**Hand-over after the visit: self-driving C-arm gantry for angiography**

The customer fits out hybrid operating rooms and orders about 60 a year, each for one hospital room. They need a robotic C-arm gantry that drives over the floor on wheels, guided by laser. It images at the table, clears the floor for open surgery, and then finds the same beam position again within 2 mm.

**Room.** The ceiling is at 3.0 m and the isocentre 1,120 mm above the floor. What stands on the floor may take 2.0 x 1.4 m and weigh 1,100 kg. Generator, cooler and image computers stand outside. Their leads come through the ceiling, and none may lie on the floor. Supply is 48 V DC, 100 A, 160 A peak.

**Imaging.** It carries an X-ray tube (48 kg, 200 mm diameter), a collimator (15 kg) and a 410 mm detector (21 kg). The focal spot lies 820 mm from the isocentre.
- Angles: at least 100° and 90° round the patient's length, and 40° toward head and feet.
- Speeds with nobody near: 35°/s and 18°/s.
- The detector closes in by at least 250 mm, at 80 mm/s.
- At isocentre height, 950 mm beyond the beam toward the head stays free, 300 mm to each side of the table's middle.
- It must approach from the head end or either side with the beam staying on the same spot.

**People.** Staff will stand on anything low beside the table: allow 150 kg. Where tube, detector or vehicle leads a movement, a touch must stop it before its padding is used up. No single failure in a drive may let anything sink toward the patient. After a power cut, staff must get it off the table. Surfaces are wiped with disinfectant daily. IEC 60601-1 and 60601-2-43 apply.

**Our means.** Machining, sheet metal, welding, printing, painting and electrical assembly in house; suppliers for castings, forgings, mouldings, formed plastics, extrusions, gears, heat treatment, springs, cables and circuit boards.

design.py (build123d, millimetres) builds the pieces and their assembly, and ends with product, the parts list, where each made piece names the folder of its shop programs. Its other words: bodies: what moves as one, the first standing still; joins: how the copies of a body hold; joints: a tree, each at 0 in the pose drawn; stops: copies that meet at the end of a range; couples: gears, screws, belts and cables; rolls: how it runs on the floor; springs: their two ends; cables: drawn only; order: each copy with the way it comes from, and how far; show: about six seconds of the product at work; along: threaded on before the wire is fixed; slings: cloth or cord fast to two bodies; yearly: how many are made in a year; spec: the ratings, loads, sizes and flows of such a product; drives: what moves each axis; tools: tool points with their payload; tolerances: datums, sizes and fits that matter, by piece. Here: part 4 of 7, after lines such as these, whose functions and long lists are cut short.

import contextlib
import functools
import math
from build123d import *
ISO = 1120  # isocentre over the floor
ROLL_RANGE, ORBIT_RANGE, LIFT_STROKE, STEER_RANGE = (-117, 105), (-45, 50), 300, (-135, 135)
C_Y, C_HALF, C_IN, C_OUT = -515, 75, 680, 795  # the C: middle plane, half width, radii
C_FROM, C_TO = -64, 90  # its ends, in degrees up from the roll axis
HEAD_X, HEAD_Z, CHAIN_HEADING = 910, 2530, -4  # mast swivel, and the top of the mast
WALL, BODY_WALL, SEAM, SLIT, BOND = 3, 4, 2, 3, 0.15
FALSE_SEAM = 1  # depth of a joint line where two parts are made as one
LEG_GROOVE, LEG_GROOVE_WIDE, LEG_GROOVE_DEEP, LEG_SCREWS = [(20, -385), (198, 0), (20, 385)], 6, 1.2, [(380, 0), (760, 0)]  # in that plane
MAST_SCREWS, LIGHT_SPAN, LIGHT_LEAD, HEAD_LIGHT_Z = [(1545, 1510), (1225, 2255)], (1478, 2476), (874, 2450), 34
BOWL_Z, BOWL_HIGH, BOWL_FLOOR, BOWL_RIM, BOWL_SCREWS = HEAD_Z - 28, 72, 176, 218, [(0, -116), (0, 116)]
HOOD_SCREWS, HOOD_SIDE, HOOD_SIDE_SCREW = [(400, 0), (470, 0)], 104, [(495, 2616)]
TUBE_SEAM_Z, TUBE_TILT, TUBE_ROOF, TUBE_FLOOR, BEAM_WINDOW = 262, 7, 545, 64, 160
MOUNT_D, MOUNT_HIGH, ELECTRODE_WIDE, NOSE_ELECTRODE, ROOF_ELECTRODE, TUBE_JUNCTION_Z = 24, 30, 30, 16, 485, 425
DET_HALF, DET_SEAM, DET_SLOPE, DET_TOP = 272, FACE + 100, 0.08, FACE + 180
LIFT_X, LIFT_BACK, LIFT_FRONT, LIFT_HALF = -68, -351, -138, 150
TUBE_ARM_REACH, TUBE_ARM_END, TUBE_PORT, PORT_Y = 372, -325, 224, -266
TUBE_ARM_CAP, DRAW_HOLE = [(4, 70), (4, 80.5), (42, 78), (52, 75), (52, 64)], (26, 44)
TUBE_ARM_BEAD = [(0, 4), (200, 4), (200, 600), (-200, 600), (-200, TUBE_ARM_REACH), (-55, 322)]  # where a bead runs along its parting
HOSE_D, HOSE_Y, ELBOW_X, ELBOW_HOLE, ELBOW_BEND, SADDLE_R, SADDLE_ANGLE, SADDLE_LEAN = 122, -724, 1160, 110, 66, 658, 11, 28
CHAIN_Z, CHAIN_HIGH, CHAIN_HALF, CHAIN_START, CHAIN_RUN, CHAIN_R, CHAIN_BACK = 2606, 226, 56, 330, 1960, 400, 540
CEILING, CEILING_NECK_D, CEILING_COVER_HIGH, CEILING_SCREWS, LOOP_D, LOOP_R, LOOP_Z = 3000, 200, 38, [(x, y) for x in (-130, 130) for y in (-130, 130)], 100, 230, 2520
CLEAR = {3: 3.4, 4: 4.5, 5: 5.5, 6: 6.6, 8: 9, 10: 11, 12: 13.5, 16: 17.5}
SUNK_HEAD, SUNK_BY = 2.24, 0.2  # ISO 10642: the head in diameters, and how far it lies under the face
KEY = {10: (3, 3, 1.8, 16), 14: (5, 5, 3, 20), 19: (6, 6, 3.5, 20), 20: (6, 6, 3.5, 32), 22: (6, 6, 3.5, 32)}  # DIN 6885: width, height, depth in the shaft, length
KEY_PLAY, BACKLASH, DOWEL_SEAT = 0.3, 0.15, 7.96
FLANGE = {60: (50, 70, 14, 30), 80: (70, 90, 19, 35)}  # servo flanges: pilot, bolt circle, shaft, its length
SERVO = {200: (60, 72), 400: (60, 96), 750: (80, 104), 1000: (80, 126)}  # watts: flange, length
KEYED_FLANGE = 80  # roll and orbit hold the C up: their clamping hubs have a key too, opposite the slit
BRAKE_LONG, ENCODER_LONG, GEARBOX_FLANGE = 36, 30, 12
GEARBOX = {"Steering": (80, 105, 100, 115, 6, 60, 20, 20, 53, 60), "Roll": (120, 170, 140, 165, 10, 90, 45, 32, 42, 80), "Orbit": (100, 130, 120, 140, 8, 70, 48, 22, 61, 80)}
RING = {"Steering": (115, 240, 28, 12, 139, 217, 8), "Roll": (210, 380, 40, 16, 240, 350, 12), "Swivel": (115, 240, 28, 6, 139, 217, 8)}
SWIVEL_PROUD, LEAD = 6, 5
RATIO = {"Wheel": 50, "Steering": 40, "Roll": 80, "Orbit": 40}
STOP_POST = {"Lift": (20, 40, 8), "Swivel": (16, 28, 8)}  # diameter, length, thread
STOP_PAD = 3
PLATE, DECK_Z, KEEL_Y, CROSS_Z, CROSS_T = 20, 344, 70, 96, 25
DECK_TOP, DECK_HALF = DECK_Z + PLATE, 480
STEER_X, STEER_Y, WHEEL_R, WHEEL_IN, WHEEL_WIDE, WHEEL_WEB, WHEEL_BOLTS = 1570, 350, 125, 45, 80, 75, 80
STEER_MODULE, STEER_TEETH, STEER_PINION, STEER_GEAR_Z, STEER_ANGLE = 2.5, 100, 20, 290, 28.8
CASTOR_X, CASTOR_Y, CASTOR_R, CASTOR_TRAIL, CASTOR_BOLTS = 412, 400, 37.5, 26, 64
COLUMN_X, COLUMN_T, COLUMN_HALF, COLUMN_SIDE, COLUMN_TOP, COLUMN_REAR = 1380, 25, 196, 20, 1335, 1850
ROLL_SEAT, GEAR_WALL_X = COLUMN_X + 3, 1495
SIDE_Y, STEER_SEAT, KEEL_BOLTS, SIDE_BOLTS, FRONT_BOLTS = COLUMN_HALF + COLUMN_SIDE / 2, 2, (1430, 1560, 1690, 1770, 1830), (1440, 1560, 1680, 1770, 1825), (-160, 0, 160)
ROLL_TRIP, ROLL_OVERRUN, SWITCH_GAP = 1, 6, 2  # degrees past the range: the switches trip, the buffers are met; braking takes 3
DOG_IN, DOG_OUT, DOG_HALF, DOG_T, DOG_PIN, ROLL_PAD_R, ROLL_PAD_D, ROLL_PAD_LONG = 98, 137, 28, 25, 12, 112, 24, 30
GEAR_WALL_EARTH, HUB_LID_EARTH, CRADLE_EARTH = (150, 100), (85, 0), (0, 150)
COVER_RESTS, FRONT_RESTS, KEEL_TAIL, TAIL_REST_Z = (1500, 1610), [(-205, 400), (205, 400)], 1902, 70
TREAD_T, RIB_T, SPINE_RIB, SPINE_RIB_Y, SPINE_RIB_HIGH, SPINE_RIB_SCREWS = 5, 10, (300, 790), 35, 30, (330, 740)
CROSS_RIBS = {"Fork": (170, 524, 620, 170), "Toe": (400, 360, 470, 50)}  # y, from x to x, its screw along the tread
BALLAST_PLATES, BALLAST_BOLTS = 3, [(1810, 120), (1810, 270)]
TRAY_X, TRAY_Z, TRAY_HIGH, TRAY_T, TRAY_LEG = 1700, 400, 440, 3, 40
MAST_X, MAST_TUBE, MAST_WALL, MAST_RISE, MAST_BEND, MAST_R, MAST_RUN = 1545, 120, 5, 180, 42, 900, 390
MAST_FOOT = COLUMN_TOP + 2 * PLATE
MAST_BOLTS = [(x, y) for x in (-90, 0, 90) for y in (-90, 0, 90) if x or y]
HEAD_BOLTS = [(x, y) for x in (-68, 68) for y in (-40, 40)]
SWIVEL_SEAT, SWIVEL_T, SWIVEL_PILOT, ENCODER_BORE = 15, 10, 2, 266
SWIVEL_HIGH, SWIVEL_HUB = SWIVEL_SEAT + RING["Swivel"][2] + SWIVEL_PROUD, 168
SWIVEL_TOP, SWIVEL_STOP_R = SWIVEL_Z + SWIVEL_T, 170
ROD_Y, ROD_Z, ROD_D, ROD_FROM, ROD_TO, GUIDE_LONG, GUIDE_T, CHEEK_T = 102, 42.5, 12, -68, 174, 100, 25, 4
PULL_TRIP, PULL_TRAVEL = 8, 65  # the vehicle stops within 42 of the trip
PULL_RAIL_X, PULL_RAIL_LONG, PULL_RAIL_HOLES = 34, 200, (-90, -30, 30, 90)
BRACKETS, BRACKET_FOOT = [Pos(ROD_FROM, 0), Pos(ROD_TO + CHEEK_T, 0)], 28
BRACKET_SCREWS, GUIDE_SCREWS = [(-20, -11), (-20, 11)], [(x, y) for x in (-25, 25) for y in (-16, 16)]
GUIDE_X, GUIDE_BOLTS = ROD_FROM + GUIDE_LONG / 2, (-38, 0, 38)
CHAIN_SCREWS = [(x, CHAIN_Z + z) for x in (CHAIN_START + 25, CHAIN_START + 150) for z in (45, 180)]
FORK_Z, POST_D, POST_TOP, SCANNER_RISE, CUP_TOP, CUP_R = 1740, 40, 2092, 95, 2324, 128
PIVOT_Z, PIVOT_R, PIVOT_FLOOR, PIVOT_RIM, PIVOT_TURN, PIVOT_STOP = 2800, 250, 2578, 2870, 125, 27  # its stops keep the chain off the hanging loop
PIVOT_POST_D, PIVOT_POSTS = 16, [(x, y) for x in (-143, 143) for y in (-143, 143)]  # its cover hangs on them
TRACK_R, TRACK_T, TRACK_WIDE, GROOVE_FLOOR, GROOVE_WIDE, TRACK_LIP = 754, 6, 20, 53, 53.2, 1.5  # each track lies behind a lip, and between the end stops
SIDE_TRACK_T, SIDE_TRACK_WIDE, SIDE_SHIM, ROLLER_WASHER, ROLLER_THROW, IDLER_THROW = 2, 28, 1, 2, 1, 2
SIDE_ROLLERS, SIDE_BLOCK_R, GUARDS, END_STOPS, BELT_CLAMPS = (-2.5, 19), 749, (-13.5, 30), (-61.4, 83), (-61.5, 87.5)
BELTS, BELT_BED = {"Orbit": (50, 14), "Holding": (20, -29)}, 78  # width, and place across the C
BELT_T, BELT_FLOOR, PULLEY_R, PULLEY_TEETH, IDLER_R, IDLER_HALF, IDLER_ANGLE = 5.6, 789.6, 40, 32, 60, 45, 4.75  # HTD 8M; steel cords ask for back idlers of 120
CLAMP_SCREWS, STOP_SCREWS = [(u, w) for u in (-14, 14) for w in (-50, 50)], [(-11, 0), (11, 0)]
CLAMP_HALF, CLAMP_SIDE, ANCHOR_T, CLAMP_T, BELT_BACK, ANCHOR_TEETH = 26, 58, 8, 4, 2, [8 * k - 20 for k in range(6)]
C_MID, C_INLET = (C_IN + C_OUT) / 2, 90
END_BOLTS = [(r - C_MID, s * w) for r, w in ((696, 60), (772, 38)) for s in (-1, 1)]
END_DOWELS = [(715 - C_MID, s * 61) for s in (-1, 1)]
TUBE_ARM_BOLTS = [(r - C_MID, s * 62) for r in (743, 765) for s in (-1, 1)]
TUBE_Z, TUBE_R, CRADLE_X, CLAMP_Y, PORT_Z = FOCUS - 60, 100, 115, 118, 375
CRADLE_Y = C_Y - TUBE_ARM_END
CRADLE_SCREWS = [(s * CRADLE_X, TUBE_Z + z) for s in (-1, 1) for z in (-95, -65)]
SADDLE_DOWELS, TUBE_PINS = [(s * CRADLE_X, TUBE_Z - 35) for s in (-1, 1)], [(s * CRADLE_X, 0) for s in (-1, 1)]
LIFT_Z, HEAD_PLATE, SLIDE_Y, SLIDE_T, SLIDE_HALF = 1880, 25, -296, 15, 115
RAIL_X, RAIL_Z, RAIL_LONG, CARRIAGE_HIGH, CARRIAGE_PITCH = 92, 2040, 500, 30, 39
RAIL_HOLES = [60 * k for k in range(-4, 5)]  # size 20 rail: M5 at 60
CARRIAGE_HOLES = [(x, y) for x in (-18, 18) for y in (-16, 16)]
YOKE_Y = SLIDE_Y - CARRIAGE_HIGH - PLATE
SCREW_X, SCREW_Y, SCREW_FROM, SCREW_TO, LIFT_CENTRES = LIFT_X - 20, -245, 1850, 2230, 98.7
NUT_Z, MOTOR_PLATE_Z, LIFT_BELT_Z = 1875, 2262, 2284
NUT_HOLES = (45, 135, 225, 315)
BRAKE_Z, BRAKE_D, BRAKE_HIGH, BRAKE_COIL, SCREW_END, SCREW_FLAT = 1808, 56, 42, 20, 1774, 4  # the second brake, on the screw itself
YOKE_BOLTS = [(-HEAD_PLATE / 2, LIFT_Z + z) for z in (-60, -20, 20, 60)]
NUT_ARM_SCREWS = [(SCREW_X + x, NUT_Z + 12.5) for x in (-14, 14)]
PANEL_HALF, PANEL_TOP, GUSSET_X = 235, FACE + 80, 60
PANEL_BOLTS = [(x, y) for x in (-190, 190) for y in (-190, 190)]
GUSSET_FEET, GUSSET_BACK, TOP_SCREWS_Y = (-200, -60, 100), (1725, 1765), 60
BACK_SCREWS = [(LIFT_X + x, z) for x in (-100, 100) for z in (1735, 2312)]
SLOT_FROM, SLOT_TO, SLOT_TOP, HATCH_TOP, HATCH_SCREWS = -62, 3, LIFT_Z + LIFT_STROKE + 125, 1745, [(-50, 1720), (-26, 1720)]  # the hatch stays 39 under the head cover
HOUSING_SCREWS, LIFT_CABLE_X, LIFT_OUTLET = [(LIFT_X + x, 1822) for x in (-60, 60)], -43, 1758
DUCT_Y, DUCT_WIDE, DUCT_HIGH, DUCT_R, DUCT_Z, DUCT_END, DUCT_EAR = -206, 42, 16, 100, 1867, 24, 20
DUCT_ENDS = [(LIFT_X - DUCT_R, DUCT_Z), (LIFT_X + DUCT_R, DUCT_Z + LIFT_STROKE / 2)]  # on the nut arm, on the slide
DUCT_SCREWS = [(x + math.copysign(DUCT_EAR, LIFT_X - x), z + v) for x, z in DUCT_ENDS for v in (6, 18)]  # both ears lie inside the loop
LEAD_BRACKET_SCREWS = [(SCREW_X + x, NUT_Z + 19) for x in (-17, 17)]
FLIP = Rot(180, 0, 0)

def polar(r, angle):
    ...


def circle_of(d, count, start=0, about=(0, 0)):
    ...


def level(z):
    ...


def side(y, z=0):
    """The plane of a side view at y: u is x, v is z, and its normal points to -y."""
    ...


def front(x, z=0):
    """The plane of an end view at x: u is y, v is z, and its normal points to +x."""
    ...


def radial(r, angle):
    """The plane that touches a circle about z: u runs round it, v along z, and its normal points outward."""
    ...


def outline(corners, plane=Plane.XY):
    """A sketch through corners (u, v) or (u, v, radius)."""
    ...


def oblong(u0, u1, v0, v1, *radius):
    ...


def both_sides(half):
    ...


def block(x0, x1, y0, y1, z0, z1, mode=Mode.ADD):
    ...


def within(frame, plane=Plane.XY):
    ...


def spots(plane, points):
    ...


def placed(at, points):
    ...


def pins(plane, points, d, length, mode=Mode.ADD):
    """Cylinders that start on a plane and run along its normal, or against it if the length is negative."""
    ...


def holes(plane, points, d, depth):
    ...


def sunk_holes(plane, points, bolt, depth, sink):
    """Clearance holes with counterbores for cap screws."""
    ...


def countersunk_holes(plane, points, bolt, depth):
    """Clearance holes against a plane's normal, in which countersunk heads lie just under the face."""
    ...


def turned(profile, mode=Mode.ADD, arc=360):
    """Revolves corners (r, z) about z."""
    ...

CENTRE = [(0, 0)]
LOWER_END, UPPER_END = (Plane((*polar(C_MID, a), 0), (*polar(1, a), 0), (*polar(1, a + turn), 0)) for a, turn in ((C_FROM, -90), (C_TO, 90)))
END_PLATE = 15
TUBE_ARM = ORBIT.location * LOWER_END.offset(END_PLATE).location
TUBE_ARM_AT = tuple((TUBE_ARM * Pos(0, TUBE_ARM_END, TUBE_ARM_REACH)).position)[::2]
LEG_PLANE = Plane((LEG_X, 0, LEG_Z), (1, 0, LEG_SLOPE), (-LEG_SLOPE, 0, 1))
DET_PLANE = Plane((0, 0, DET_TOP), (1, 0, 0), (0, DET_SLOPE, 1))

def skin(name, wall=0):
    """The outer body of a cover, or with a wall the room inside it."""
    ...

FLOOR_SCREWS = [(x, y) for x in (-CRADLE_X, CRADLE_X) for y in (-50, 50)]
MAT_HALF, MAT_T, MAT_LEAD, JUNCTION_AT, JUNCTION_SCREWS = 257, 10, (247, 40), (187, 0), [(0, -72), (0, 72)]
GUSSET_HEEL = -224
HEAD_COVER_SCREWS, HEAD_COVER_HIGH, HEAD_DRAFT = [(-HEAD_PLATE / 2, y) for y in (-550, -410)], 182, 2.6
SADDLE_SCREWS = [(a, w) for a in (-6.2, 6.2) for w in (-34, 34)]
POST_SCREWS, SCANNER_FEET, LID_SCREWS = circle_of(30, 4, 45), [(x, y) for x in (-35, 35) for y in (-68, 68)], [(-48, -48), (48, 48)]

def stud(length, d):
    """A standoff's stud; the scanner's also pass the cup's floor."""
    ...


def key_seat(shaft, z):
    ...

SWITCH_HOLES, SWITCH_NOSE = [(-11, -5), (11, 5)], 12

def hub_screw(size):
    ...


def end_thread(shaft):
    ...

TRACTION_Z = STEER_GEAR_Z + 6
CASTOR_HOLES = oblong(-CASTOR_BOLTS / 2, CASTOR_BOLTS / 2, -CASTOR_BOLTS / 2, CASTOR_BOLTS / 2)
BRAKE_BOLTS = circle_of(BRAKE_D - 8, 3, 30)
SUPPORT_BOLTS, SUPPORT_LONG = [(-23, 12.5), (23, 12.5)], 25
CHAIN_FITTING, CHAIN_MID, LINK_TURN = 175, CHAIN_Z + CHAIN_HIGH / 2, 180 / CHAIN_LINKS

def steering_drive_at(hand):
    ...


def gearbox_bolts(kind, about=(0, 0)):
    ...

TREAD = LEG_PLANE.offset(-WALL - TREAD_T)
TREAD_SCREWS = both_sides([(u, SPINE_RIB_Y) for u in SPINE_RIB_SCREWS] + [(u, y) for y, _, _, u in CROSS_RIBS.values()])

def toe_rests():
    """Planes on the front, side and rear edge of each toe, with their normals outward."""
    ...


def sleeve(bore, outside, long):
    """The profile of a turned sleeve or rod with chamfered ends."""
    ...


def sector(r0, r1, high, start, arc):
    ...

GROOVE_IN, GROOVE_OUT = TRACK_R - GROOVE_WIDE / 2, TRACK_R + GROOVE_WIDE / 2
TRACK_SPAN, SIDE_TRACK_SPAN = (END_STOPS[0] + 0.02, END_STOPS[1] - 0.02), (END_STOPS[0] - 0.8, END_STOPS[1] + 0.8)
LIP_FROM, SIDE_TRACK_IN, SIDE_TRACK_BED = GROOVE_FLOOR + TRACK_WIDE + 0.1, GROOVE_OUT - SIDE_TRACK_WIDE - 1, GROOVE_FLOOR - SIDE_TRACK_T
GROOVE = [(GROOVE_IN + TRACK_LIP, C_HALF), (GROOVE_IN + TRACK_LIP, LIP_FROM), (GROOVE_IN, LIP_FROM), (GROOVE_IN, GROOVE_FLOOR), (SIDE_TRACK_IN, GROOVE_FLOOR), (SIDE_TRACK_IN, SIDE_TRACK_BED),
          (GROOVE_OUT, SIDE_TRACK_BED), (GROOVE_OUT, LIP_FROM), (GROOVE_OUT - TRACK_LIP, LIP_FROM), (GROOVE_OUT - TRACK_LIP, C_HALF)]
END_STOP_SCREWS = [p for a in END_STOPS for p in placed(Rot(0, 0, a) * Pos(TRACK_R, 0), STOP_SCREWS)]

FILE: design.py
C_HOLLOW = both_sides([(C_IN + 10, 48), (C_IN + 34, 48), (C_IN + 44, 36), (C_IN + 76, 36), (C_IN + 97, 16)])
END_WAY = oblong(-45, 15, -32, 32, 20)  # cables pass the end plates here


def c_section(groove):
    return both_sides([(C_IN, C_HALF - 5), (C_IN + 1.5, C_HALF - 1.5), (C_IN + 5, C_HALF), *groove, (C_OUT - 3, C_HALF), (C_OUT, C_HALF - 3), (C_OUT, BELT_BED / 2 + 2), (BELT_FLOOR, BELT_BED / 2 + 2)])


def make_c_arc():
    with BuildPart() as part:
        revolve(outline(c_section(GROOVE), Plane.XZ.rotated((0, 0, C_FROM))), Axis.Z, C_TO - C_FROM)
        turned(C_HOLLOW, Mode.SUBTRACT)
        for end in (LOWER_END, UPPER_END):
            holes(end, END_BOLTS, 10, -28)
            holes(end, END_DOWELS, DOWEL_SEAT, -14)
        holes(radial(C_IN - 5, SADDLE_ANGLE), CENTRE, C_INLET, 20)
        for a, w in SADDLE_SCREWS:
            holes(radial(C_IN - 1, SADDLE_ANGLE + a), [(0, w)], 5, 14)
        for a in BELT_CLAMPS:
            holes(radial(C_OUT, a), CLAMP_SCREWS, 5, -12)
        holes(level(-GROOVE_FLOOR), END_STOP_SCREWS, 6, 14)
        holes(level(GROOVE_FLOOR), END_STOP_SCREWS, 6, -14)
    return part.part


def track(r):
    with BuildPart() as part:
        turned(oblong(r, r + TRACK_T, -TRACK_WIDE / 2, TRACK_WIDE / 2), arc=TRACK_SPAN[1] - TRACK_SPAN[0])
    return part.part


def make_inner_track():
    return track(GROOVE_IN)


def make_outer_track():
    return track(GROOVE_OUT - TRACK_T)


def make_side_track():
    with BuildPart() as part:
        sector(SIDE_TRACK_IN + 0.5, GROOVE_OUT - 0.5, SIDE_TRACK_T, SIDE_TRACK_SPAN[0], SIDE_TRACK_SPAN[1] - SIDE_TRACK_SPAN[0])
        holes(level(0), END_STOP_SCREWS[1::2], CLEAR[6], SIDE_TRACK_T)
    return part.part


ANCHOR_CHANNEL, ANCHOR_GROOVE, ANCHOR_GROOVE_LONG = BELT_BED + 1, 5, BELT_BED + 6


def make_belt_anchor():
    with BuildPart() as part:
        extrude(outline(oblong(-CLAMP_HALF, CLAMP_HALF, -CLAMP_SIDE, CLAMP_SIDE, 5)), ANCHOR_T)
        block(-30, 30, -ANCHOR_CHANNEL / 2, ANCHOR_CHANNEL / 2, ANCHOR_T - BELT_BACK, ANCHOR_T, Mode.SUBTRACT)
        with BuildSketch(level(ANCHOR_T)):
            with Locations(*[(u, 0) for u in ANCHOR_TEETH]):
                SlotOverall(ANCHOR_GROOVE_LONG, ANCHOR_GROOVE, rotation=90)
        extrude(amount=-BELT_T, mode=Mode.SUBTRACT)
        holes(level(0), CLAMP_SCREWS, CLEAR[5], ANCHOR_T)
    return part.part


def make_belt_clamp():
    with BuildPart() as part:
        extrude(outline(oblong(-CLAMP_HALF, CLAMP_HALF, -CLAMP_SIDE, CLAMP_SIDE, 5)), CLAMP_T)
        holes(level(0), CLAMP_SCREWS, CLEAR[5], CLAMP_T)
    return part.part


END_STOP_HALF = 10


def make_end_stop():
    """Its nose keeps the ends of both tracks in their seats, and its shoulders keep them from creeping."""
    nose, shoulder = GROOVE_WIDE / 2 - TRACK_T - 0.2, GROOVE_WIDE / 2 - TRACK_LIP - 0.4
    with BuildPart() as part:
        extrude(outline([(x, y) for y, x in both_sides([(-END_STOP_HALF, shoulder), (0, shoulder), (0, nose), (END_STOP_HALF, nose)])]), 25)
        sunk_holes(level(25), STOP_SCREWS, 6, -25, 10)
        holes(side(END_STOP_HALF), [(0, 13)], 6, 2 * END_STOP_HALF)
    return part.part


def make_end_plate():
    half = (C_OUT - C_IN) / 2
    with BuildPart() as part:
        extrude(outline(oblong(-half, half, -C_HALF, C_HALF, 8)), END_PLATE)
        extrude(outline(END_WAY), END_PLATE, mode=Mode.SUBTRACT)
        sunk_holes(level(END_PLATE), END_BOLTS, 10, -END_PLATE, 10.5)
        holes(level(0), TUBE_ARM_BOLTS, CLEAR[10], END_PLATE)
        holes(level(0), END_DOWELS, 8, END_PLATE)
    return part.part


CRADLE_BOLTS, CRADLE_DOWELS = circle_of(166, 6, 30), circle_of(166, 2, 0, TUBE_ARM_AT)


@functools.cache
def tube_arm_body():
    with BuildPart() as part:
        extrude(outline(TUBE_ARM_BEAD, front(0)), SLIT / 2, both=True)
        add(skin("tube arm", -FALSE_SEAM), mode=Mode.INTERSECT)
        add(skin("tube arm"))
    return part.part


def make_tube_arm():
    with BuildPart() as part:
        add(tube_arm_body())
        block(-200, 200, TUBE_ARM_END, 200, 0, 600, Mode.INTERSECT)
        add(skin("tube arm core"), mode=Mode.SUBTRACT)
        holes(level(0), TUBE_ARM_BOLTS, 10, 26)
        holes(level(0), END_DOWELS, 8, 14)
        holes(side(90), [DRAW_HOLE], 15, 60)  # for the wire that draws the harness in
        with Locations(TUBE_ARM.inverse()):
            holes(side(CRADLE_Y), placed(Pos(*TUBE_ARM_AT), CRADLE_BOLTS), 10, 26)
            holes(side(CRADLE_Y), CRADLE_DOWELS, DOWEL_SEAT, 16)
    return part.part


def make_tube_arm_cap():
    with BuildPart() as part:
        extrude(outline(TUBE_ARM_CAP, level(SEAM)), 60)
        add(skin("tube arm", -BOND), mode=Mode.SUBTRACT)
    return part.part


def make_cradle_plate():
    with BuildPart() as part:
        extrude(outline(oblong(-135, 135, TUBE_Z - 110, TUBE_Z + 140, 25)), PLATE)
        holes(level(0), [TUBE_ARM_AT], 124, PLATE)
        holes(level(0), placed(Pos(*TUBE_ARM_AT), CRADLE_BOLTS), CLEAR[10], PLATE)
        holes(level(0), CRADLE_DOWELS + SADDLE_DOWELS, 8, PLATE)
        holes(level(0), CRADLE_SCREWS, CLEAR[10], PLATE)
        holes(level(0), [CRADLE_EARTH], 6, PLATE)
    return part.part


def make_tube_saddle(stock=0):
    back, floor = CRADLE_Y + PLATE - stock, TUBE_FLOOR + WALL + MOUNT_HIGH - TUBE_Z
    with BuildPart() as part:
        extrude(outline([(back, stock / 2 - 115), (-70, floor), (70, floor), (132, -60, 20), (132, -1), (-136, -1), (-136, 40), (back, 40)]), PLATE)
        holes(level(0), CENTRE, 2 * (TUBE_R - stock), PLATE)
        holes(side(2 - TUBE_R), [(0, PLATE / 2)], DOWEL_SEAT, 16)  # the pin that sets the tube's port toward the detector
        holes(front(back), [(SADDLE_DOWELS[0][1] - TUBE_Z, PLATE / 2)], DOWEL_SEAT, 16)
        holes(front(back), [(z - TUBE_Z, PLATE / 2) for _, z in CRADLE_SCREWS[:2]], 10, 26)
        holes(side(-1), [(s * CLAMP_Y, PLATE / 2) for s in (-1, 1)], 8, 24)
        holes(side(floor), [(y, PLATE / 2) for _, y in FLOOR_SCREWS[:2]], 5, -12)
    return part.part


def make_tube_strap():
    with BuildPart() as part:
        with BuildSketch():
            Circle(TUBE_R + 10)
            Rectangle(264, 42)
            Circle(TUBE_R, mode=Mode.SUBTRACT)
            split(bisect_by=side(1), keep=Keep.BOTTOM)
        extrude(amount=PLATE)
        holes(side(21), [(s * CLAMP_Y, PLATE / 2) for s in (-1, 1)], CLEAR[8], 20)
    return part.part


# ---------------------------------------------------------------- detector lift
def make_head_plate():
    """On the C's upper end: u is up, v toward the beam."""
    mid, edge = LIFT_Z - ISO - C_MID, YOKE_Y - C_Y
    with BuildPart() as part:
        extrude(outline([(C_IN - C_MID, -C_HALF, 5), (mid + 77, -C_HALF, 22), (mid + 77, edge), (C_IN - C_MID, edge)]), HEAD_PLATE)
        extrude(outline(END_WAY), HEAD_PLATE, mode=Mode.SUBTRACT)
        holes(level(0), END_BOLTS, CLEAR[10], HEAD_PLATE)
        holes(level(0), END_DOWELS, 8, HEAD_PLATE)
        holes(side(edge), [(z - ISO - C_MID, -x) for x, z in YOKE_BOLTS], 10, 26)
        holes(front(mid + 77), [(y - C_Y, -x) for x, y in HEAD_COVER_SCREWS], 5, -12)
    return part.part


CARRIAGES = [(LIFT_X + s * RAIL_X, LIFT_Z + t * CARRIAGE_PITCH) for s in (-1, 1) for t in (-1, 1)]
CARRIAGE_SCREWS = [(x + v, z + u) for x, z in CARRIAGES for u, v in CARRIAGE_HOLES]


def make_lift_yoke():
    with BuildPart() as part:
        extrude(outline(oblong(LIFT_X - SLIDE_HALF - 3, LIFT_X + SLIDE_HALF + 3, LIFT_Z - 77, LIFT_Z + 77, 6)), PLATE)
        extrude(outline(oblong(LIFT_CABLE_X - 13, LIFT_CABLE_X + 13, LIFT_Z - 30, LIFT_Z + 30, 12)), PLATE, mode=Mode.SUBTRACT)
        sunk_holes(level(PLATE), CARRIAGE_SCREWS, 5, -PLATE, 6)
        sunk_holes(level(PLATE), NUT_ARM_SCREWS, 8, -PLATE, 9)
        sunk_holes(level(0), YOKE_BOLTS, 10, PLATE, 10.5)
    return part.part


def make_nut_arm():
    back, nose = SLIDE_Y - CARRIAGE_HIGH - SCREW_Y, DUCT_Y - 10 - SCREW_Y
    with BuildPart() as part:
        extrude(outline([(-28, back), (28, back), (28, nose, 5), (-28, nose, 5)]), 25)
        holes(side(nose), [(x - SCREW_X, z - NUT_Z) for x, z in LEAD_BRACKET_SCREWS], 5, 10)
        holes(level(0), CENTRE, 28.5, 25)
        holes(level(0), [polar(19, a) for a in NUT_HOLES], 5, 14)
        holes(side(back), [(x - SCREW_X, z - NUT_Z) for x, z in NUT_ARM_SCREWS], 8, -20)
    return part.part


def make_lead_bracket():
    """It carries the cable carrier's end on the nut arm."""
    (ear, low), (arm, high), rim = DUCT_SCREWS[0], LEAD_BRACKET_SCREWS[1], 8
    tip = DUCT_ENDS[0][0] - DUCT_HIGH / 2
    with BuildPart() as part:
        extrude(outline([(tip, low - rim, 3), (ear + rim, low - rim, 3), (ear + rim, high - rim, 5),  # the leads pass under its arm
                         (arm + rim, high - rim, 3), (arm + rim, high + rim, 3), (tip, high + rim, 3)]), 10)
        holes(level(0), LEAD_BRACKET_SCREWS, CLEAR[5], 10)
        holes(level(0), DUCT_SCREWS[:2], 5, 10)
    return part.part

def make_lift_cable_carrier():
    x1, z1 = DUCT_ENDS[1]
    with BuildPart() as part:  # drawn without its hinges
        for wall, mode in ((0, Mode.ADD), (1.5, Mode.SUBTRACT)):
            with BuildPart(mode=mode):
                y0, y1, half, top = DUCT_Y + wall, DUCT_Y + DUCT_WIDE - wall, DUCT_HIGH / 2 - wall, z1 + DUCT_END
                revolve(outline(oblong(x1 - half, x1 + half, y0, y1), level(top)), Axis((LIFT_X, 0, top), (0, -1, 0)), 180)
                for x, z in DUCT_ENDS:
                    block(x - half, x + half, y0, y1, z, top)
        for x, z in DUCT_ENDS:
            inward = math.copysign(1, LIFT_X - x)
            block(x + inward * DUCT_HIGH / 2, x + inward * (DUCT_EAR + 6), DUCT_Y, DUCT_Y + 10, z, z + DUCT_END)
        holes(side(DUCT_Y), DUCT_SCREWS, CLEAR[5], -10)
    return part.part


SUPPORTS_Z = (SCREW_FROM - SUPPORT_LONG - 1, SCREW_TO)
MOTOR_X = SCREW_X + LIFT_CENTRES
MOTOR_PLATE_SCREWS = [(MOTOR_X + x, MOTOR_PLATE_Z + 5) for x in (-38, -15)]  # beside the rail, with play to tension the belt
BRAKE_PLATE_SCREWS = [(SCREW_X + x, BRAKE_Z + 5) for x in (-16, 16)]
GUSSET_SCREWS = [(LIFT_X + s * GUSSET_X, z) for s in (-1, 1) for z in GUSSET_BACK]
LIFT_BUFFERS = [(LIFT_X - 55, LIFT_Z + LIFT_STROKE / 2 + s * (LIFT_STROKE / 2 + 77 + STOP_POST["Lift"][0] / 2 + STOP_PAD)) for s in (-1, 1)]


def make_lift_slide():
    with BuildPart() as part:
        extrude(outline(oblong(LIFT_X - SLIDE_HALF, LIFT_X + SLIDE_HALF, 1708, 2328, 12)), SLIDE_T)
        extrude(outline(oblong(LIFT_X - 50, LIFT_X + 45, SCREW_FROM + 4, SCREW_TO - 10, 8)), SLIDE_T, mode=Mode.SUBTRACT)
        holes(level(0), [(LIFT_X + s * RAIL_X, RAIL_Z + z) for s in (-1, 1) for z in RAIL_HOLES] + BACK_SCREWS + HATCH_SCREWS + HOUSING_SCREWS + DUCT_SCREWS[2:], 5, SLIDE_T)
        holes(level(0), BRAKE_PLATE_SCREWS, CLEAR[5], SLIDE_T)
        holes(level(0), [(SCREW_X + x, z + v) for z in SUPPORTS_Z for x, v in SUPPORT_BOLTS], 6, SLIDE_T)
        holes(level(0), GUSSET_SCREWS + LIFT_BUFFERS, CLEAR[8], SLIDE_T)
        sunk_holes(level(SLIDE_T), MOTOR_PLATE_SCREWS, 6, -SLIDE_T, 6)
    return part.part


def make_motor_plate():
    back = SLIDE_Y + SLIDE_T - SCREW_Y
    with BuildPart() as part:
        extrude(outline([(-46, back), (35, back), (35, 35, 6), (-35, 35, 6)]), 10)
        holes(level(0), CENTRE, FLANGE[60][0] + 0.5, 10)
        holes(level(0), circle_of(FLANGE[60][1], 4, 45), 5, 10)
        holes(side(back), [(x - MOTOR_X, 5) for x, _ in MOTOR_PLATE_SCREWS], 5, -12)
    return part.part


def make_brake_plate():
    back, half = SLIDE_Y + SLIDE_T - SCREW_Y, BRAKE_D / 2
    with BuildPart() as part:
        extrude(outline([(-half, back), (half, back), (half, half, 8), (-half, half, 8)]), 10)
        holes(level(0), CENTRE, 22, 10)
        holes(level(0), BRAKE_BOLTS, 3, 10)
        holes(side(back), [(x - SCREW_X, 5) for x, _ in BRAKE_PLATE_SCREWS], 5, -14)
    return part.part


def make_gusset():
    foot, back = PANEL_TOP + SLIDE_T, SLIDE_Y + SLIDE_T
    under = lambda y: (y, DET_TOP - WALL * math.hypot(1, DET_SLOPE) - DET_SLOPE * y)
    with BuildPart() as part:
        extrude(outline([(back, 1708), (GUSSET_HEEL, 1708), (GUSSET_HEEL, foot), (130, foot), under(95), under(-170), (back, under(-170)[1])]), SLIDE_T)
        holes(side(foot), [(y, SLIDE_T / 2) for y in GUSSET_FEET], 8, -20)
        holes(front(back), [(z, SLIDE_T / 2) for z in GUSSET_BACK], 8, 20)
        with Locations(front(-SLIDE_T / 2).location.inverse()):
            holes(DET_PLANE.offset(-WALL), [(0, TOP_SCREWS_Y)], 5, -12)
    return part.part


FRAME_SCREWS = [(LIFT_X + s * GUSSET_X, y) for s in (-1, 1) for y in GUSSET_FEET]


def make_detector_frame():
    with BuildPart() as part:
        extrude(outline(oblong(-210, 210, -222, 210, 20)), SLIDE_T)
        for window in (oblong(30, 165, -170, 165, 20), oblong(-105, -30, -170, 165, 20)):
            extrude(outline(window), SLIDE_T, mode=Mode.SUBTRACT)
        holes(level(0), PANEL_BOLTS, CLEAR[8], SLIDE_T)
        holes(level(0), placed(Pos(*JUNCTION_AT), JUNCTION_SCREWS), 4, SLIDE_T)
        sunk_holes(level(0), FRAME_SCREWS, 8, SLIDE_T, 9)
    return part.part


# ---------------------------------------------------------------- mast, swivel and ceiling pivot
def mast_line(s):
    """The point (x, z) of the mast tube's middle line, so far from its foot, and its lean."""
    bend = math.radians(MAST_BEND) * MAST_R
    lean = math.degrees(min(max(s - MAST_RISE, 0), bend) / MAST_R)
    x, z = polar(MAST_R, lean)
    dx, dz = polar(min(s - MAST_RISE, 0) + max(s - MAST_RISE - bend, 0), lean + 90)
    return MAST_X - MAST_R + x + dx, MAST_FOOT + MAST_RISE + z + dz, lean


MAST_LONG = MAST_RISE + math.radians(MAST_BEND) * MAST_R + MAST_RUN


def make_mast_tube():
    point = lambda s: mast_line(s)[:2]
    with BuildPart() as part:
        with BuildLine(Plane.XZ):
            Line(point(0), point(MAST_RISE))
            ThreePointArc(point(MAST_RISE), point(MAST_LONG / 2), point(MAST_LONG - MAST_RUN))
            Line(point(MAST_LONG - MAST_RUN), point(MAST_LONG))
        with BuildSketch(Plane((MAST_X, 0, MAST_FOOT))):
            RectangleRounded(MAST_TUBE, MAST_TUBE, 2 * MAST_WALL)
            RectangleRounded(MAST_TUBE - 2 * MAST_WALL, MAST_TUBE - 2 * MAST_WALL, MAST_WALL, mode=Mode.SUBTRACT)
        sweep()
        holes(side(MAST_TUBE / 2), MAST_SCREWS, 5, MAST_TUBE)
    return part.part


def make_mast_foot():
    with BuildPart() as part:
        extrude(outline(oblong(-108, 108, -108, 108, 18)), PLATE)
        holes(level(0), CENTRE, 108, PLATE)
        holes(level(0), MAST_BOLTS, CLEAR[10], PLATE)
    return part.part


def make_mast_cheek():
    with BuildPart() as part:
        extrude(outline([(868, HEAD_Z - 10), (1010, HEAD_Z - 10), (1180, 2362, 10), (1124, 2311, 10), (868, 2495, 20)]), 8)
    return part.part


def make_mast_top():
    with BuildPart() as part:
        extrude(outline(both_sides([(-83, 41, 20), (-49, 74, 20), (104, 74, 20)])), 10)
        holes(level(0), CENTRE, 110, 10)
        holes(level(0), HEAD_BOLTS, 8, 10)
    return part.part


def make_post_fork():
    half = MAST_TUBE / 2
    with BuildPart() as part:
        extrude(outline(both_sides([(-70, half), (-165, half), (-165, half + 12), (-100, half + 12), (-55, half + 1), (32, 32, 15)])), 10)
        holes(level(0), CENTRE, 20, 10)
    return part.part


def make_scanner_post():
    long = POST_TOP - FORK_Z - 10
    with BuildPart() as part:
        turned(oblong(10, POST_D / 2, 0, long))
        holes(level(long), POST_SCREWS, 5, -14)
    return part.part


def make_scanner_seat():
    with BuildPart() as part:
        extrude(outline(oblong(-45, 45, -78, 78, 12)), 6)
        holes(level(0), CENTRE, 12.2, 6)
        holes(level(0), POST_SCREWS, CLEAR[5], 6)
        holes(level(0), SCANNER_FEET, 5, 6)
    return part.part


SWIVEL_RING = [(55, 0), (129, 0), (130, 1), (130, SWIVEL_SEAT + 5), (120.6, SWIVEL_SEAT + 5), (120.03, SWIVEL_SEAT + 4.4), (120.03, SWIVEL_SEAT), (94, SWIVEL_SEAT), (94, SWIVEL_SEAT - 1), (55, SWIVEL_SEAT - 1)]
TAB_SCREWS, SWIVEL_HEAD = [(-118, -22), (-118, 22)], Pos(-150, 52) * Rot(0, 0, 70)


def make_swivel_ring():
    _, _, _, count, _, bolts, bolt = RING["Swivel"]
    with BuildPart() as part:
        turned(SWIVEL_RING)
        sunk_holes(level(SWIVEL_SEAT - 1), HEAD_BOLTS, 8, 1 - SWIVEL_SEAT, 8)
        holes(level(0), circle_of(bolts, count), bolt, SWIVEL_SEAT)
        holes(level(0), BOWL_SCREWS + TAB_SCREWS, 5, 11)
    return part.part


def swivel_spacer():
    rim, pilot = SWIVEL_HUB / 2, RING["Swivel"][0] / 2 - 0.05
    return [(54, -3), (pilot - 0.5, -3), (pilot, -2.5), (pilot, 0), (rim, 0), (rim, SWIVEL_PROUD - 0.5), (rim - 0.5, SWIVEL_PROUD), (56, SWIVEL_PROUD), (54, SWIVEL_PROUD - 2)]


def make_swivel_spacer():
    """It sits in the bearing's bore, and holds the plate that turns clear of the outer ring."""
    _, _, _, count, bolts, _, bolt = RING["Swivel"]
    with BuildPart() as part:
        turned(swivel_spacer())
        holes(level(0), circle_of(bolts, count, 30), CLEAR[bolt], SWIVEL_PROUD)
    return part.part


def make_stop_tab():
    with BuildPart() as part:
        extrude(outline([(-106, -32, 5), (-106, 80, 5), (-160, 80, 10), (-182, 30, 10), (-182, -32, 10)]), 6)
        holes(level(0), TAB_SCREWS, CLEAR[5], 6)
        holes(level(0), [(-SWIVEL_STOP_R, 0)], CLEAR[8], 6)
        holes(level(0), placed(SWIVEL_HEAD, SWITCH_HOLES), 3, 6)
    return part.part


GUIDE_OUT, ENCODER_GROOVE = 30, 6
PULL_SWITCH_AT = [Pos(ROD_FROM + GUIDE_LONG + PULL_TRIP, s * (ROD_Y + GUIDE_OUT + SWITCH_GAP + SWITCH_NOSE)) * Rot(0, 0, 90 - 90 * s) for s in (-1, 1)]


def make_swivel_plate():
    _, _, _, count, bolts, _, bolt = RING["Swivel"]
    with BuildPart() as part:
        pins(level(0), CENTRE, 2 * BOWL_RIM, SWIVEL_T)
        holes(level(0), CENTRE, 112, SWIVEL_T)
        holes(level(0), [polar(172, s * a) for s in (-1, 1) for a in (16, 56, 100, 124, 146, 168)], 50, SWIVEL_T)  # lightening holes
        holes(level(0), CENTRE, SWIVEL_HUB + 0.06, SWIVEL_PILOT)  # pilots of the spacer and of the encoder's ring
        turned(oblong(ENCODER_BORE / 2 - 0.03, ENCODER_BORE / 2 - 0.03 + ENCODER_GROOVE, 0, SWIVEL_PILOT), Mode.SUBTRACT)
        holes(level(0), circle_of(bolts, count, 30), CLEAR[bolt], SWIVEL_T)
        holes(level(0), both_sides([(PULL_RAIL_X + x, ROD_Y) for x in PULL_RAIL_HOLES]), 5, SWIVEL_T)
        holes(level(0), both_sides([p for at in BRACKETS for p in placed(Pos(0, ROD_Y) * at, BRACKET_SCREWS)]), 6, SWIVEL_T)
        holes(level(0), [p for at in PULL_SWITCH_AT for p in placed(at, SWITCH_HOLES)], 3, SWIVEL_T)
        holes(level(0), [(SWIVEL_STOP_R, 0)], CLEAR[8], SWIVEL_T)
    return part.part


BRACKET_WIDE, BRACKET_HIGH = 38, ROD_Z + 15


def make_rod_bracket():
    """An angle at each end of a rod. Its back is x = 0."""
    t, top = CHEEK_T, BRACKET_HIGH
    with BuildPart() as part:
        extrude(outline([(-BRACKET_FOOT, 0), (0, 0, 2 * t), (0, top), (-t, top), (-t, t, t), (-BRACKET_FOOT, t)], side(BRACKET_WIDE / 2)), BRACKET_WIDE)
        holes(level(0), BRACKET_SCREWS, CLEAR[6], t)
        holes(front(-t, ROD_Z), CENTRE, CLEAR[6], t)
    return part.part


PULL_ROD = sleeve(0, ROD_D, ROD_TO - ROD_FROM)


def make_pull_rod():
    with BuildPart() as part:
        turned(PULL_ROD)
        holes(level(0), CENTRE, 6, 16)
        holes(level(ROD_TO - ROD_FROM), CENTRE, 6, -16)
    return part.part


SPRING_D, SPRING_WIRE, SPRING_PRELOAD, SPRING_LONG = 28, 3, 30, ROD_TO - ROD_FROM - GUIDE_LONG


def make_pull_spring():
    with BuildPart() as part:
        turned(oblong(SPRING_D / 2 - SPRING_WIRE, SPRING_D / 2, 0, SPRING_LONG))
    return part.part


def make_guide_block():
    """It stands on its carriage, with y toward the cheek. The rod passes freely."""
    reach = ROD_Y - CHAIN_HALF - CHEEK_T
    with BuildPart() as part:
        extrude(outline(oblong(-GUIDE_LONG / 2, GUIDE_LONG / 2, -GUIDE_OUT, reach, 2)), GUIDE_T)
        holes(level(0), GUIDE_SCREWS, CLEAR[5], GUIDE_T)
        holes(front(-GUIDE_LONG / 2, GUIDE_T / 2), CENTRE, CLEAR[ROD_D], GUIDE_LONG)
        holes(side(reach), [(x, GUIDE_T / 2) for x in GUIDE_BOLTS], 8, 18)
    return part.part


CHEEK_SCREWS = [(GUIDE_X + x, SWIVEL_TOP + ROD_Z) for x in GUIDE_BOLTS]


def make_chain_cheek():
    bottom, top, end = SWIVEL_TOP + 12, CHAIN_Z + CHAIN_HIGH - 10, CHAIN_START + CHAIN_FITTING
    with BuildPart() as part:
        extrude(outline([(ROD_FROM - 5, bottom, 5), (end, bottom, 5), (end, top, 5), (220, top, 80), (ROD_FROM - 5, bottom + 85, 30)]), CHEEK_T)
        holes(level(0), CHAIN_SCREWS, CLEAR[8], CHEEK_T)
        holes(level(0), CHEEK_SCREWS, CLEAR[8], CHEEK_T)
        holes(level(0), HOOD_SIDE_SCREW, 5, CHEEK_T)
        holes(level(0), [(x, bottom + z) for x in (110, 170, 230) for z in (50, 90, 130)], 7, CHEEK_T)  # for cable ties
    return part.part


def make_pivot_cheek():
    end = CHAIN_START + CHAIN_FITTING
    with BuildPart() as part:
        extrude(outline([(85, PIVOT_Z), (85, PIVOT_Z - 70, 30), (290, CHAIN_Z + 10, 60), (end, CHAIN_Z + 10, 5), (end, PIVOT_Z, 5)]), CHEEK_T)
        holes(level(0), CHAIN_SCREWS, CLEAR[8], CHEEK_T)
    return part.part


PIVOT_STOPS = [polar(SWIVEL_STOP_R, s * PIVOT_STOP) for s in (-1, 1)]


def make_pivot_plate():
    _, _, _, count, bolts, _, bolt = RING["Swivel"]
    with BuildPart() as part:
        pins(level(0), CENTRE, 2 * BOWL_RIM, 8)
        holes(level(0), CENTRE, 112, 8)
        holes(level(0), [polar(165, a) for a in range(60, 301, 30)], 56, 8)
        holes(level(0), circle_of(bolts, count, 30), CLEAR[bolt], 8)
        holes(level(0), PIVOT_STOPS, CLEAR[8], 8)
        holes(level(0), PIVOT_POSTS, CLEAR[5], 8)
    return part.part


PIVOT_POST = sleeve(0, PIVOT_POST_D, PIVOT_Z - PIVOT_FLOOR - WALL)


def make_pivot_post():
    with BuildPart() as part:
        turned(PIVOT_POST)
        holes(level(0), CENTRE, 5, 16)
        holes(level(PIVOT_POST[-1][1]), CENTRE, 5, -16)
    return part.part


PIVOT_RING_Z = PIVOT_Z + 8 + SWIVEL_HIGH
CEILING_NECK = sleeve(120, CEILING_NECK_D, CEILING - 10 - PIVOT_RING_Z)
NECK_BOLTS = circle_of(160, 4)


def make_ceiling_neck():
    with BuildPart() as part:
        turned(CEILING_NECK)
        holes(level(0), HEAD_BOLTS, 8, 20)
        holes(level(CEILING - 10 - PIVOT_RING_Z), NECK_BOLTS, 10, -26)
    return part.part


def make_ceiling_plate():
    with BuildPart() as part:
        extrude(outline(oblong(-270, 270, -270, 270, 70)), 10)
        holes(level(0), CENTRE, 120, 10)
        countersunk_holes(level(10), NECK_BOLTS, 10, 10)  # this face lies on the ceiling
        holes(level(0), CEILING_SCREWS, 5, 10)
        holes(level(0), oblong(-210, 210, -210, 210), CLEAR[12], 10)  # ceiling anchors
    return part.part


# ---------------------------------------------------------------- placing, in the order of assembly
PLACES, BODIES, BENCHES, JOINS, JOINTS, COUPLES, DRIVES, STOPS, SPRINGS = {}, {}, [[]], [], [], [], [], [], []
X, Y, Z, HERE = Vector(1, 0, 0), Vector(0, 1, 0), Vector(0, 0, 1), Location()
HANDS = {"left": -1, "right": 1}


def xyz(vector):
    return [round(v, 4) + 0.0 for v in vector]


def normal(place):
    return Plane(place).z_dir


def fit(piece, body, place):
    """Sets one more copy of a piece on a body, and gives its name."""
    PLACES.setdefault(piece, []).append(place.location if isinstance(place, Plane) else place)
    BODIES.setdefault(body, []).append(f"{piece}-{len(PLACES[piece])}")
    return BODIES[body][-1]


def put(names, way=None, travel=40):
    """One step of the order: from a direction, along a path of moves, or laid in place."""
    how = {"in_place": way} if isinstance(way, str) else {"path": [xyz(move) for move in way]} if isinstance(way, list) else {} if way is None else {"from": xyz(way), "travel": travel}
    BENCHES[-1].append({"put": names, **how})
    return names


def mount(piece, body, place, way=None, travel=40, **joins):
    name = put([fit(piece, body, place)], way, travel)[0]
    JOINS.extend([name, other, kind] for kind, others in joins.items() for other in ([others] if isinstance(others, str) else others))
    return name


@contextlib.contextmanager
def aside(group, way=None, travel=40):
    """What is built on a bench, and then goes in as one."""
    BENCHES.append([])
    yield
    steps = BENCHES.pop()
    BENCHES[-1].append({"group": group, "steps": steps})
    put(["@" + group], way, travel)


def fasteners(piece, body, plane, points, length, reach=0):
    """Fasteners that bear on a plane, with shanks along its normal, or against it if the length is negative."""
    places = [at * FLIP if length > 0 else at for at in spots(plane, points)]
    if reach:
        return [mount(piece, body, at, normal(at), abs(length) + reach) for at in places]
    return put([fit(piece, body, at) for at in places], normal(places[0]), abs(length) + 2)


def screws(body, plane, points, d, length, reach=0, locked=False):
    return fasteners(f"Screw M{d}x{abs(length)}" + ", thread lock" * locked, body, plane, points, length, reach)


def stop_posts(kind, body, plane, points, plate, screw):
    """Steel posts that stand on a plate and are screwed from behind it. It gives what is met: the posts, or their pads."""
    met = posts = [mount(f"{kind} stop", body, at, plane.z_dir, 10) for at in spots(plane, points)]
    screws(body, plane.offset(-plate), points, STOP_POST[kind][2], screw, locked=True)
    if kind != "Swivel":
        met = [mount(f"{kind} stop pad", body, at, plane.z_dir, 45, glue=post) for at, post in zip(spots(plane, points), posts)]
    return met


def cover_screws(body, plane, points, length):
    return fasteners(f"Cover screw M5x{abs(length)}", body, plane, points, length)


def countersunk_screws(body, plane, points, d, length):
    return fasteners(f"Countersunk screw M{d}x{length}, thread lock", body, plane.offset(-SUNK_BY), points, -length)


def standoffs(body, plane, points, high, d=5):
    return fasteners(f"Standoff M{d}x{abs(high)}", body, plane, points, -math.copysign(stud(abs(high), d), high))


def dowels(body, plane, points, length, into, way):
    places = spots(plane, points)
    names = [fit(f"Dowel 8x{length}", body, places[0])]  # m6, pressed into its seat
    if len(points) > 1:  # the second only clocks
        names.append(fit(f"Diamond pin 8x{length}", body, places[1] * Rot(0, 0, math.degrees(math.atan2(points[1][1] - points[0][1], points[1][0] - points[0][0])))))
    put(names, way, length)
    JOINS.extend([name, into, "press"] for name in names)
    return names


def joint(name, on, moves, place, kind="hinge", **words):
    JOINTS.append({"name": name, "type": kind, "on": on, "moves": moves, "at": xyz(place.position), "axis": xyz(normal(place)), **words})


def servo(name, watts, body, place, socket_turn=0):
    """A braked servo with its encoder, on four screws. Its case may be turned by quarters."""
    size, rotor = SERVO[watts][0], f"{name} rotor"
    _, bolts, shaft, out = FLANGE[size]
    keyed = size == KEYED_FLANGE
    turning = place * Rot(0, 0, 180 * keyed)
    parts = [fit(f"Servo {part} {watts} W", *((rotor, turning) if part == "rotor" else (body, place * Rot(0, 0, socket_turn)))) for part in ("stator", "rotor", "brake", "encoder")]
    if keyed:
        with aside(f"{name} servo", -normal(place), 80):
            put(parts)
            mount("Servo key", rotor, turning * key_seat(shaft, out - 22), Plane(turning).x_dir, 10)
    else:
        put(parts, -normal(place), 80)
    screws(body, within(place, level(-8)), circle_of(bolts, 4, 45), 5, 16)
    joint(rotor, body, rotor, place)
    return parts[:2]


def clamp_hub(name, watts, seat, sun, rotor, reach):
    screws(f"{name} rotor", within(seat, side(-3)), hub_screw(SERVO[watts][0]), 4, -12, reach, locked=True)
    JOINS.append([sun, rotor, "clamp"])


def drive(name, motor, watts, ratio, speed, efficiency=0.8):
    rated = watts / (100 * math.pi) * ratio * efficiency  # the servos give their power at 3000 rpm
    DRIVES.append({"joint": name, "by": motor, "rated": int(rated), "peak": int(2 * rated), "speed": speed, "brake": True})


def geared_servo(name, kind, watts, body, place, wheel, turn=0):
    """A planetary gearbox with its pinion or pulley, and its servo."""
    _, _, _, _, bolt, _, nose, shaft, out, _ = GEARBOX[kind]
    shaft_body, seat, axis = f"{name} shaft", place * Pos(0, 0, -GEARBOX[kind][1]), normal(place)
    hub = place * Pos(0, 0, nose + 1) * Rot(0, 0, turn)
    with aside(f"{name} gearbox", axis if kind == "Orbit" else -axis, 130):
        _, output, sun = put([fit(f"{kind} gearbox case", body, place), fit(f"{kind} gearbox output", shaft_body, place * Rot(0, 0, turn)), fit(f"{kind} gearbox input", f"{name} rotor", seat)])
        if shaft in KEY:
            mount(f"Key {KEY[shaft][0]}", shaft_body, hub * key_seat(shaft, 5), Plane(hub).x_dir, 10)
        keyed = mount(wheel, shaft_body, hub, axis, out + 5)
        mount(f"End washer M{end_thread(shaft)}", shaft_body, hub * Pos(0, 0, out + 1), axis, 10)
        screws(shaft_body, within(hub, level(out + 4)), CENTRE, end_thread(shaft), -20, locked=True)
    if kind == "Orbit":
        screws(body, within(place), gearbox_bolts(kind), bolt, -30)
    else:
        screws(body, within(place, level(-GEARBOX_FLANGE)), gearbox_bolts(kind), bolt, 25 if bolt == 6 else 30)
    joint(shaft_body, body, shaft_body, place)
    motor = servo(name, watts, body, seat)
    clamp_hub(name, watts, seat, sun, motor[1], GEARBOX[kind][0] / 2)
    COUPLES.append({"follows": f"{name} rotor", "drive": shaft_body, "ratio": RATIO[kind], "between": [sun, output], "unit": True})
    return motor, keyed


def build_chassis():
    v = "vehicle"
    floor = mount("Spine floor", v, level(35))
    keels = [mount("Keel", v, side(y), Z, weld=floor) for y in (-KEEL_Y, KEEL_Y + PLATE)]
    cross = mount("Cross member", v, level(CROSS_Z), -X, 90, weld=keels)
    lid = mount("Spine lid", v, TREAD.offset(-SPINE_RIB_HIGH - 10), Z, weld=keels)
    for s in (-1, 1):
        mount("Spine rib", v, within(TREAD.location, side(s * SPINE_RIB_Y + RIB_T / 2)), Z, weld=lid)
        for kind, (y, *_) in CROSS_RIBS.items():
            mount(f"{kind} rib", v, side(s * y + RIB_T / 2), Z, weld=cross)
    with aside("column", Z):
        foot = mount("Column front", v, front(COLUMN_X))
        sides = [mount("Column side", v, side(y), X, weld=foot) for y in (-COLUMN_HALF, COLUMN_HALF + COLUMN_SIDE)]
        wall = mount("Gear wall", v, front(GEAR_WALL_X, ISO), Z, 500, weld=sides)
        mount("Roll stop", v, front(GEAR_WALL_X - DOG_T, ISO), -X, weld=wall)
        mount("Column top", v, Pos(MAST_X, 0, COLUMN_TOP), Z, weld=sides)
        mount("Deck", v, level(DECK_Z), -Z)
        screws(v, level(DECK_Z), both_sides([(x, SIDE_Y) for x in SIDE_BOLTS]) + [(COLUMN_X + COLUMN_T / 2, y) for y in FRONT_BOLTS], 10, 40)
    screws(v, level(DECK_TOP), both_sides([(x, KEEL_Y + PLATE / 2) for x in KEEL_BOLTS]), 10, -40)


def fit_wheel_unit(hand, s):
    steering, wheel = f"{hand} steering", f"{hand} wheel"
    _, _, wide, count, inner, outer, bolt = RING["Steering"]
    unit = Pos(STEER_X, s * STEER_Y) * Rot(0, 0, 90 - 90 * s)
    ring, axle, seat = unit * Pos(0, 0, DECK_Z + STEER_SEAT) * FLIP, unit * Pos(0, 0, WHEEL_R), unit * Pos(0, 0, TRACTION_Z) * FLIP
    joint(steering, "vehicle", steering, unit * Pos(0, 0, DECK_Z + STEER_SEAT - wide / 2), range=list(STEER_RANGE))
    joint(wheel, steering, wheel, Pos(axle.position) * Rot(-90, 0, 0))
    put([fit("Steering outer ring", "vehicle", ring * Rot(0, 0, 180 / count)), fit("Steering inner ring", steering, ring)], -Z)
    screws("vehicle", within(ring, level(wide - bolt - 1)), circle_of(outer, count, 180 / count), bolt, -35)
    gear = mount("Steering gear", steering, unit * Pos(0, 0, STEER_GEAR_Z), -Z)
    _, output, sun = put([fit("Wheel gearbox case", steering, unit), fit("Wheel gearbox output", wheel, axle), fit("Wheel gearbox input", f"{wheel} rotor", seat)], -Z)
    screws(steering, within(ring, level(bolt + 1)), circle_of(inner, count), bolt, 60)
    mount("Drive wheel", wheel, axle * Pos(0, WHEEL_IN) * Rot(-90, 0, 0), s * Y)
    screws(wheel, within(axle, side(WHEEL_WEB + 15)), circle_of(WHEEL_BOLTS, 5), 10, 30, locked=True)
    motor = servo(wheel, 400, steering, seat)
    clamp_hub(wheel, 400, seat, sun, motor[1], 85)
    COUPLES.append({"follows": f"{wheel} rotor", "drive": wheel, "ratio": s * RATIO["Wheel"], "between": [sun, output], "unit": True})
    drive(wheel, motor, 400, RATIO["Wheel"], 140)
    place = Pos(*steering_drive_at(s), DECK_TOP) * FLIP
    motor, pinion = geared_servo(steering, "Steering", 200, "vehicle", place, "Steering pinion", s * STEER_ANGLE + 180 / STEER_PINION)
    COUPLES.insert(-1, {"follows": f"{steering} shaft", "drive": steering, "ratio": STEER_TEETH / STEER_PINION, "between": [pinion, gear]})
    drive(steering, motor, 200, RATIO["Steering"] * STEER_TEETH / STEER_PINION, 45)


def fit_castor(hand, s):
    fork, wheel, at = f"{hand} castor", f"{hand} castor wheel", Pos(CASTOR_X, s * CASTOR_Y)
    axle = at * Pos(-CASTOR_TRAIL, 0, CASTOR_R) * Rot(-90, 0, 0)
    put([fit("Castor plate", "vehicle", at), fit("Castor fork", fork, at), fit("Castor wheel", wheel, axle)], -Z)
    screws("vehicle", within(at, level(CROSS_Z + CROSS_T)), CASTOR_HOLES, 8, -35, locked=True)
    joint(fork, "vehicle", fork, at * Pos(0, 0, CROSS_Z - 15))
    joint(wheel, fork, wheel, axle)


def fit_vehicle():
    with aside("chassis"):
        build_chassis()
        for hand, s in HANDS.items():
            for k in range(1, BALLAST_PLATES + 1):
                mount("Ballast", "vehicle", side(s * (KEEL_Y + (k + 0.5) * PLATE) + PLATE / 2), s * Y)
            screws("vehicle", side(s * (KEEL_Y + (BALLAST_PLATES + 1) * PLATE)), BALLAST_BOLTS, 12, s * 80)
            fit_wheel_unit(hand, s)
            fit_castor(hand, s)
            fasteners("Buffer 20x50", "vehicle", side(s * DECK_HALF), [(x, DECK_Z + PLATE / 2) for x in COVER_RESTS], s * 10)
        fasteners("Buffer 20x50", "vehicle", front(KEEL_TAIL), [(s * (KEEL_Y + PLATE / 2), TAIL_REST_Z) for s in (-1, 1)], -10)
        fasteners("Buffer 20x40", "vehicle", front(COLUMN_X), FRONT_RESTS, 10)
        for edge in toe_rests():
            fasteners("Buffer 20x40", "vehicle", within(Pos(0, 0, CROSS_Z), edge), CENTRE, -10)
    mount("Tread", "vehicle", TREAD, Z)
    countersunk_screws("vehicle", TREAD.offset(TREAD_T), TREAD_SCREWS, 5, 16)
    with aside("leg cover", Z, 300):
        cover = mount("Leg cover", "vehicle", HERE)
        mount("Leg bumper", "vehicle", HERE, "wound", glue=cover)  # the bumpers are straight profile, laid round the covers and bonded
    cover_screws("vehicle", LEG_PLANE, LEG_SCREWS, -12)


TRAY = front(TRAY_X + TRAY_T, TRAY_Z)
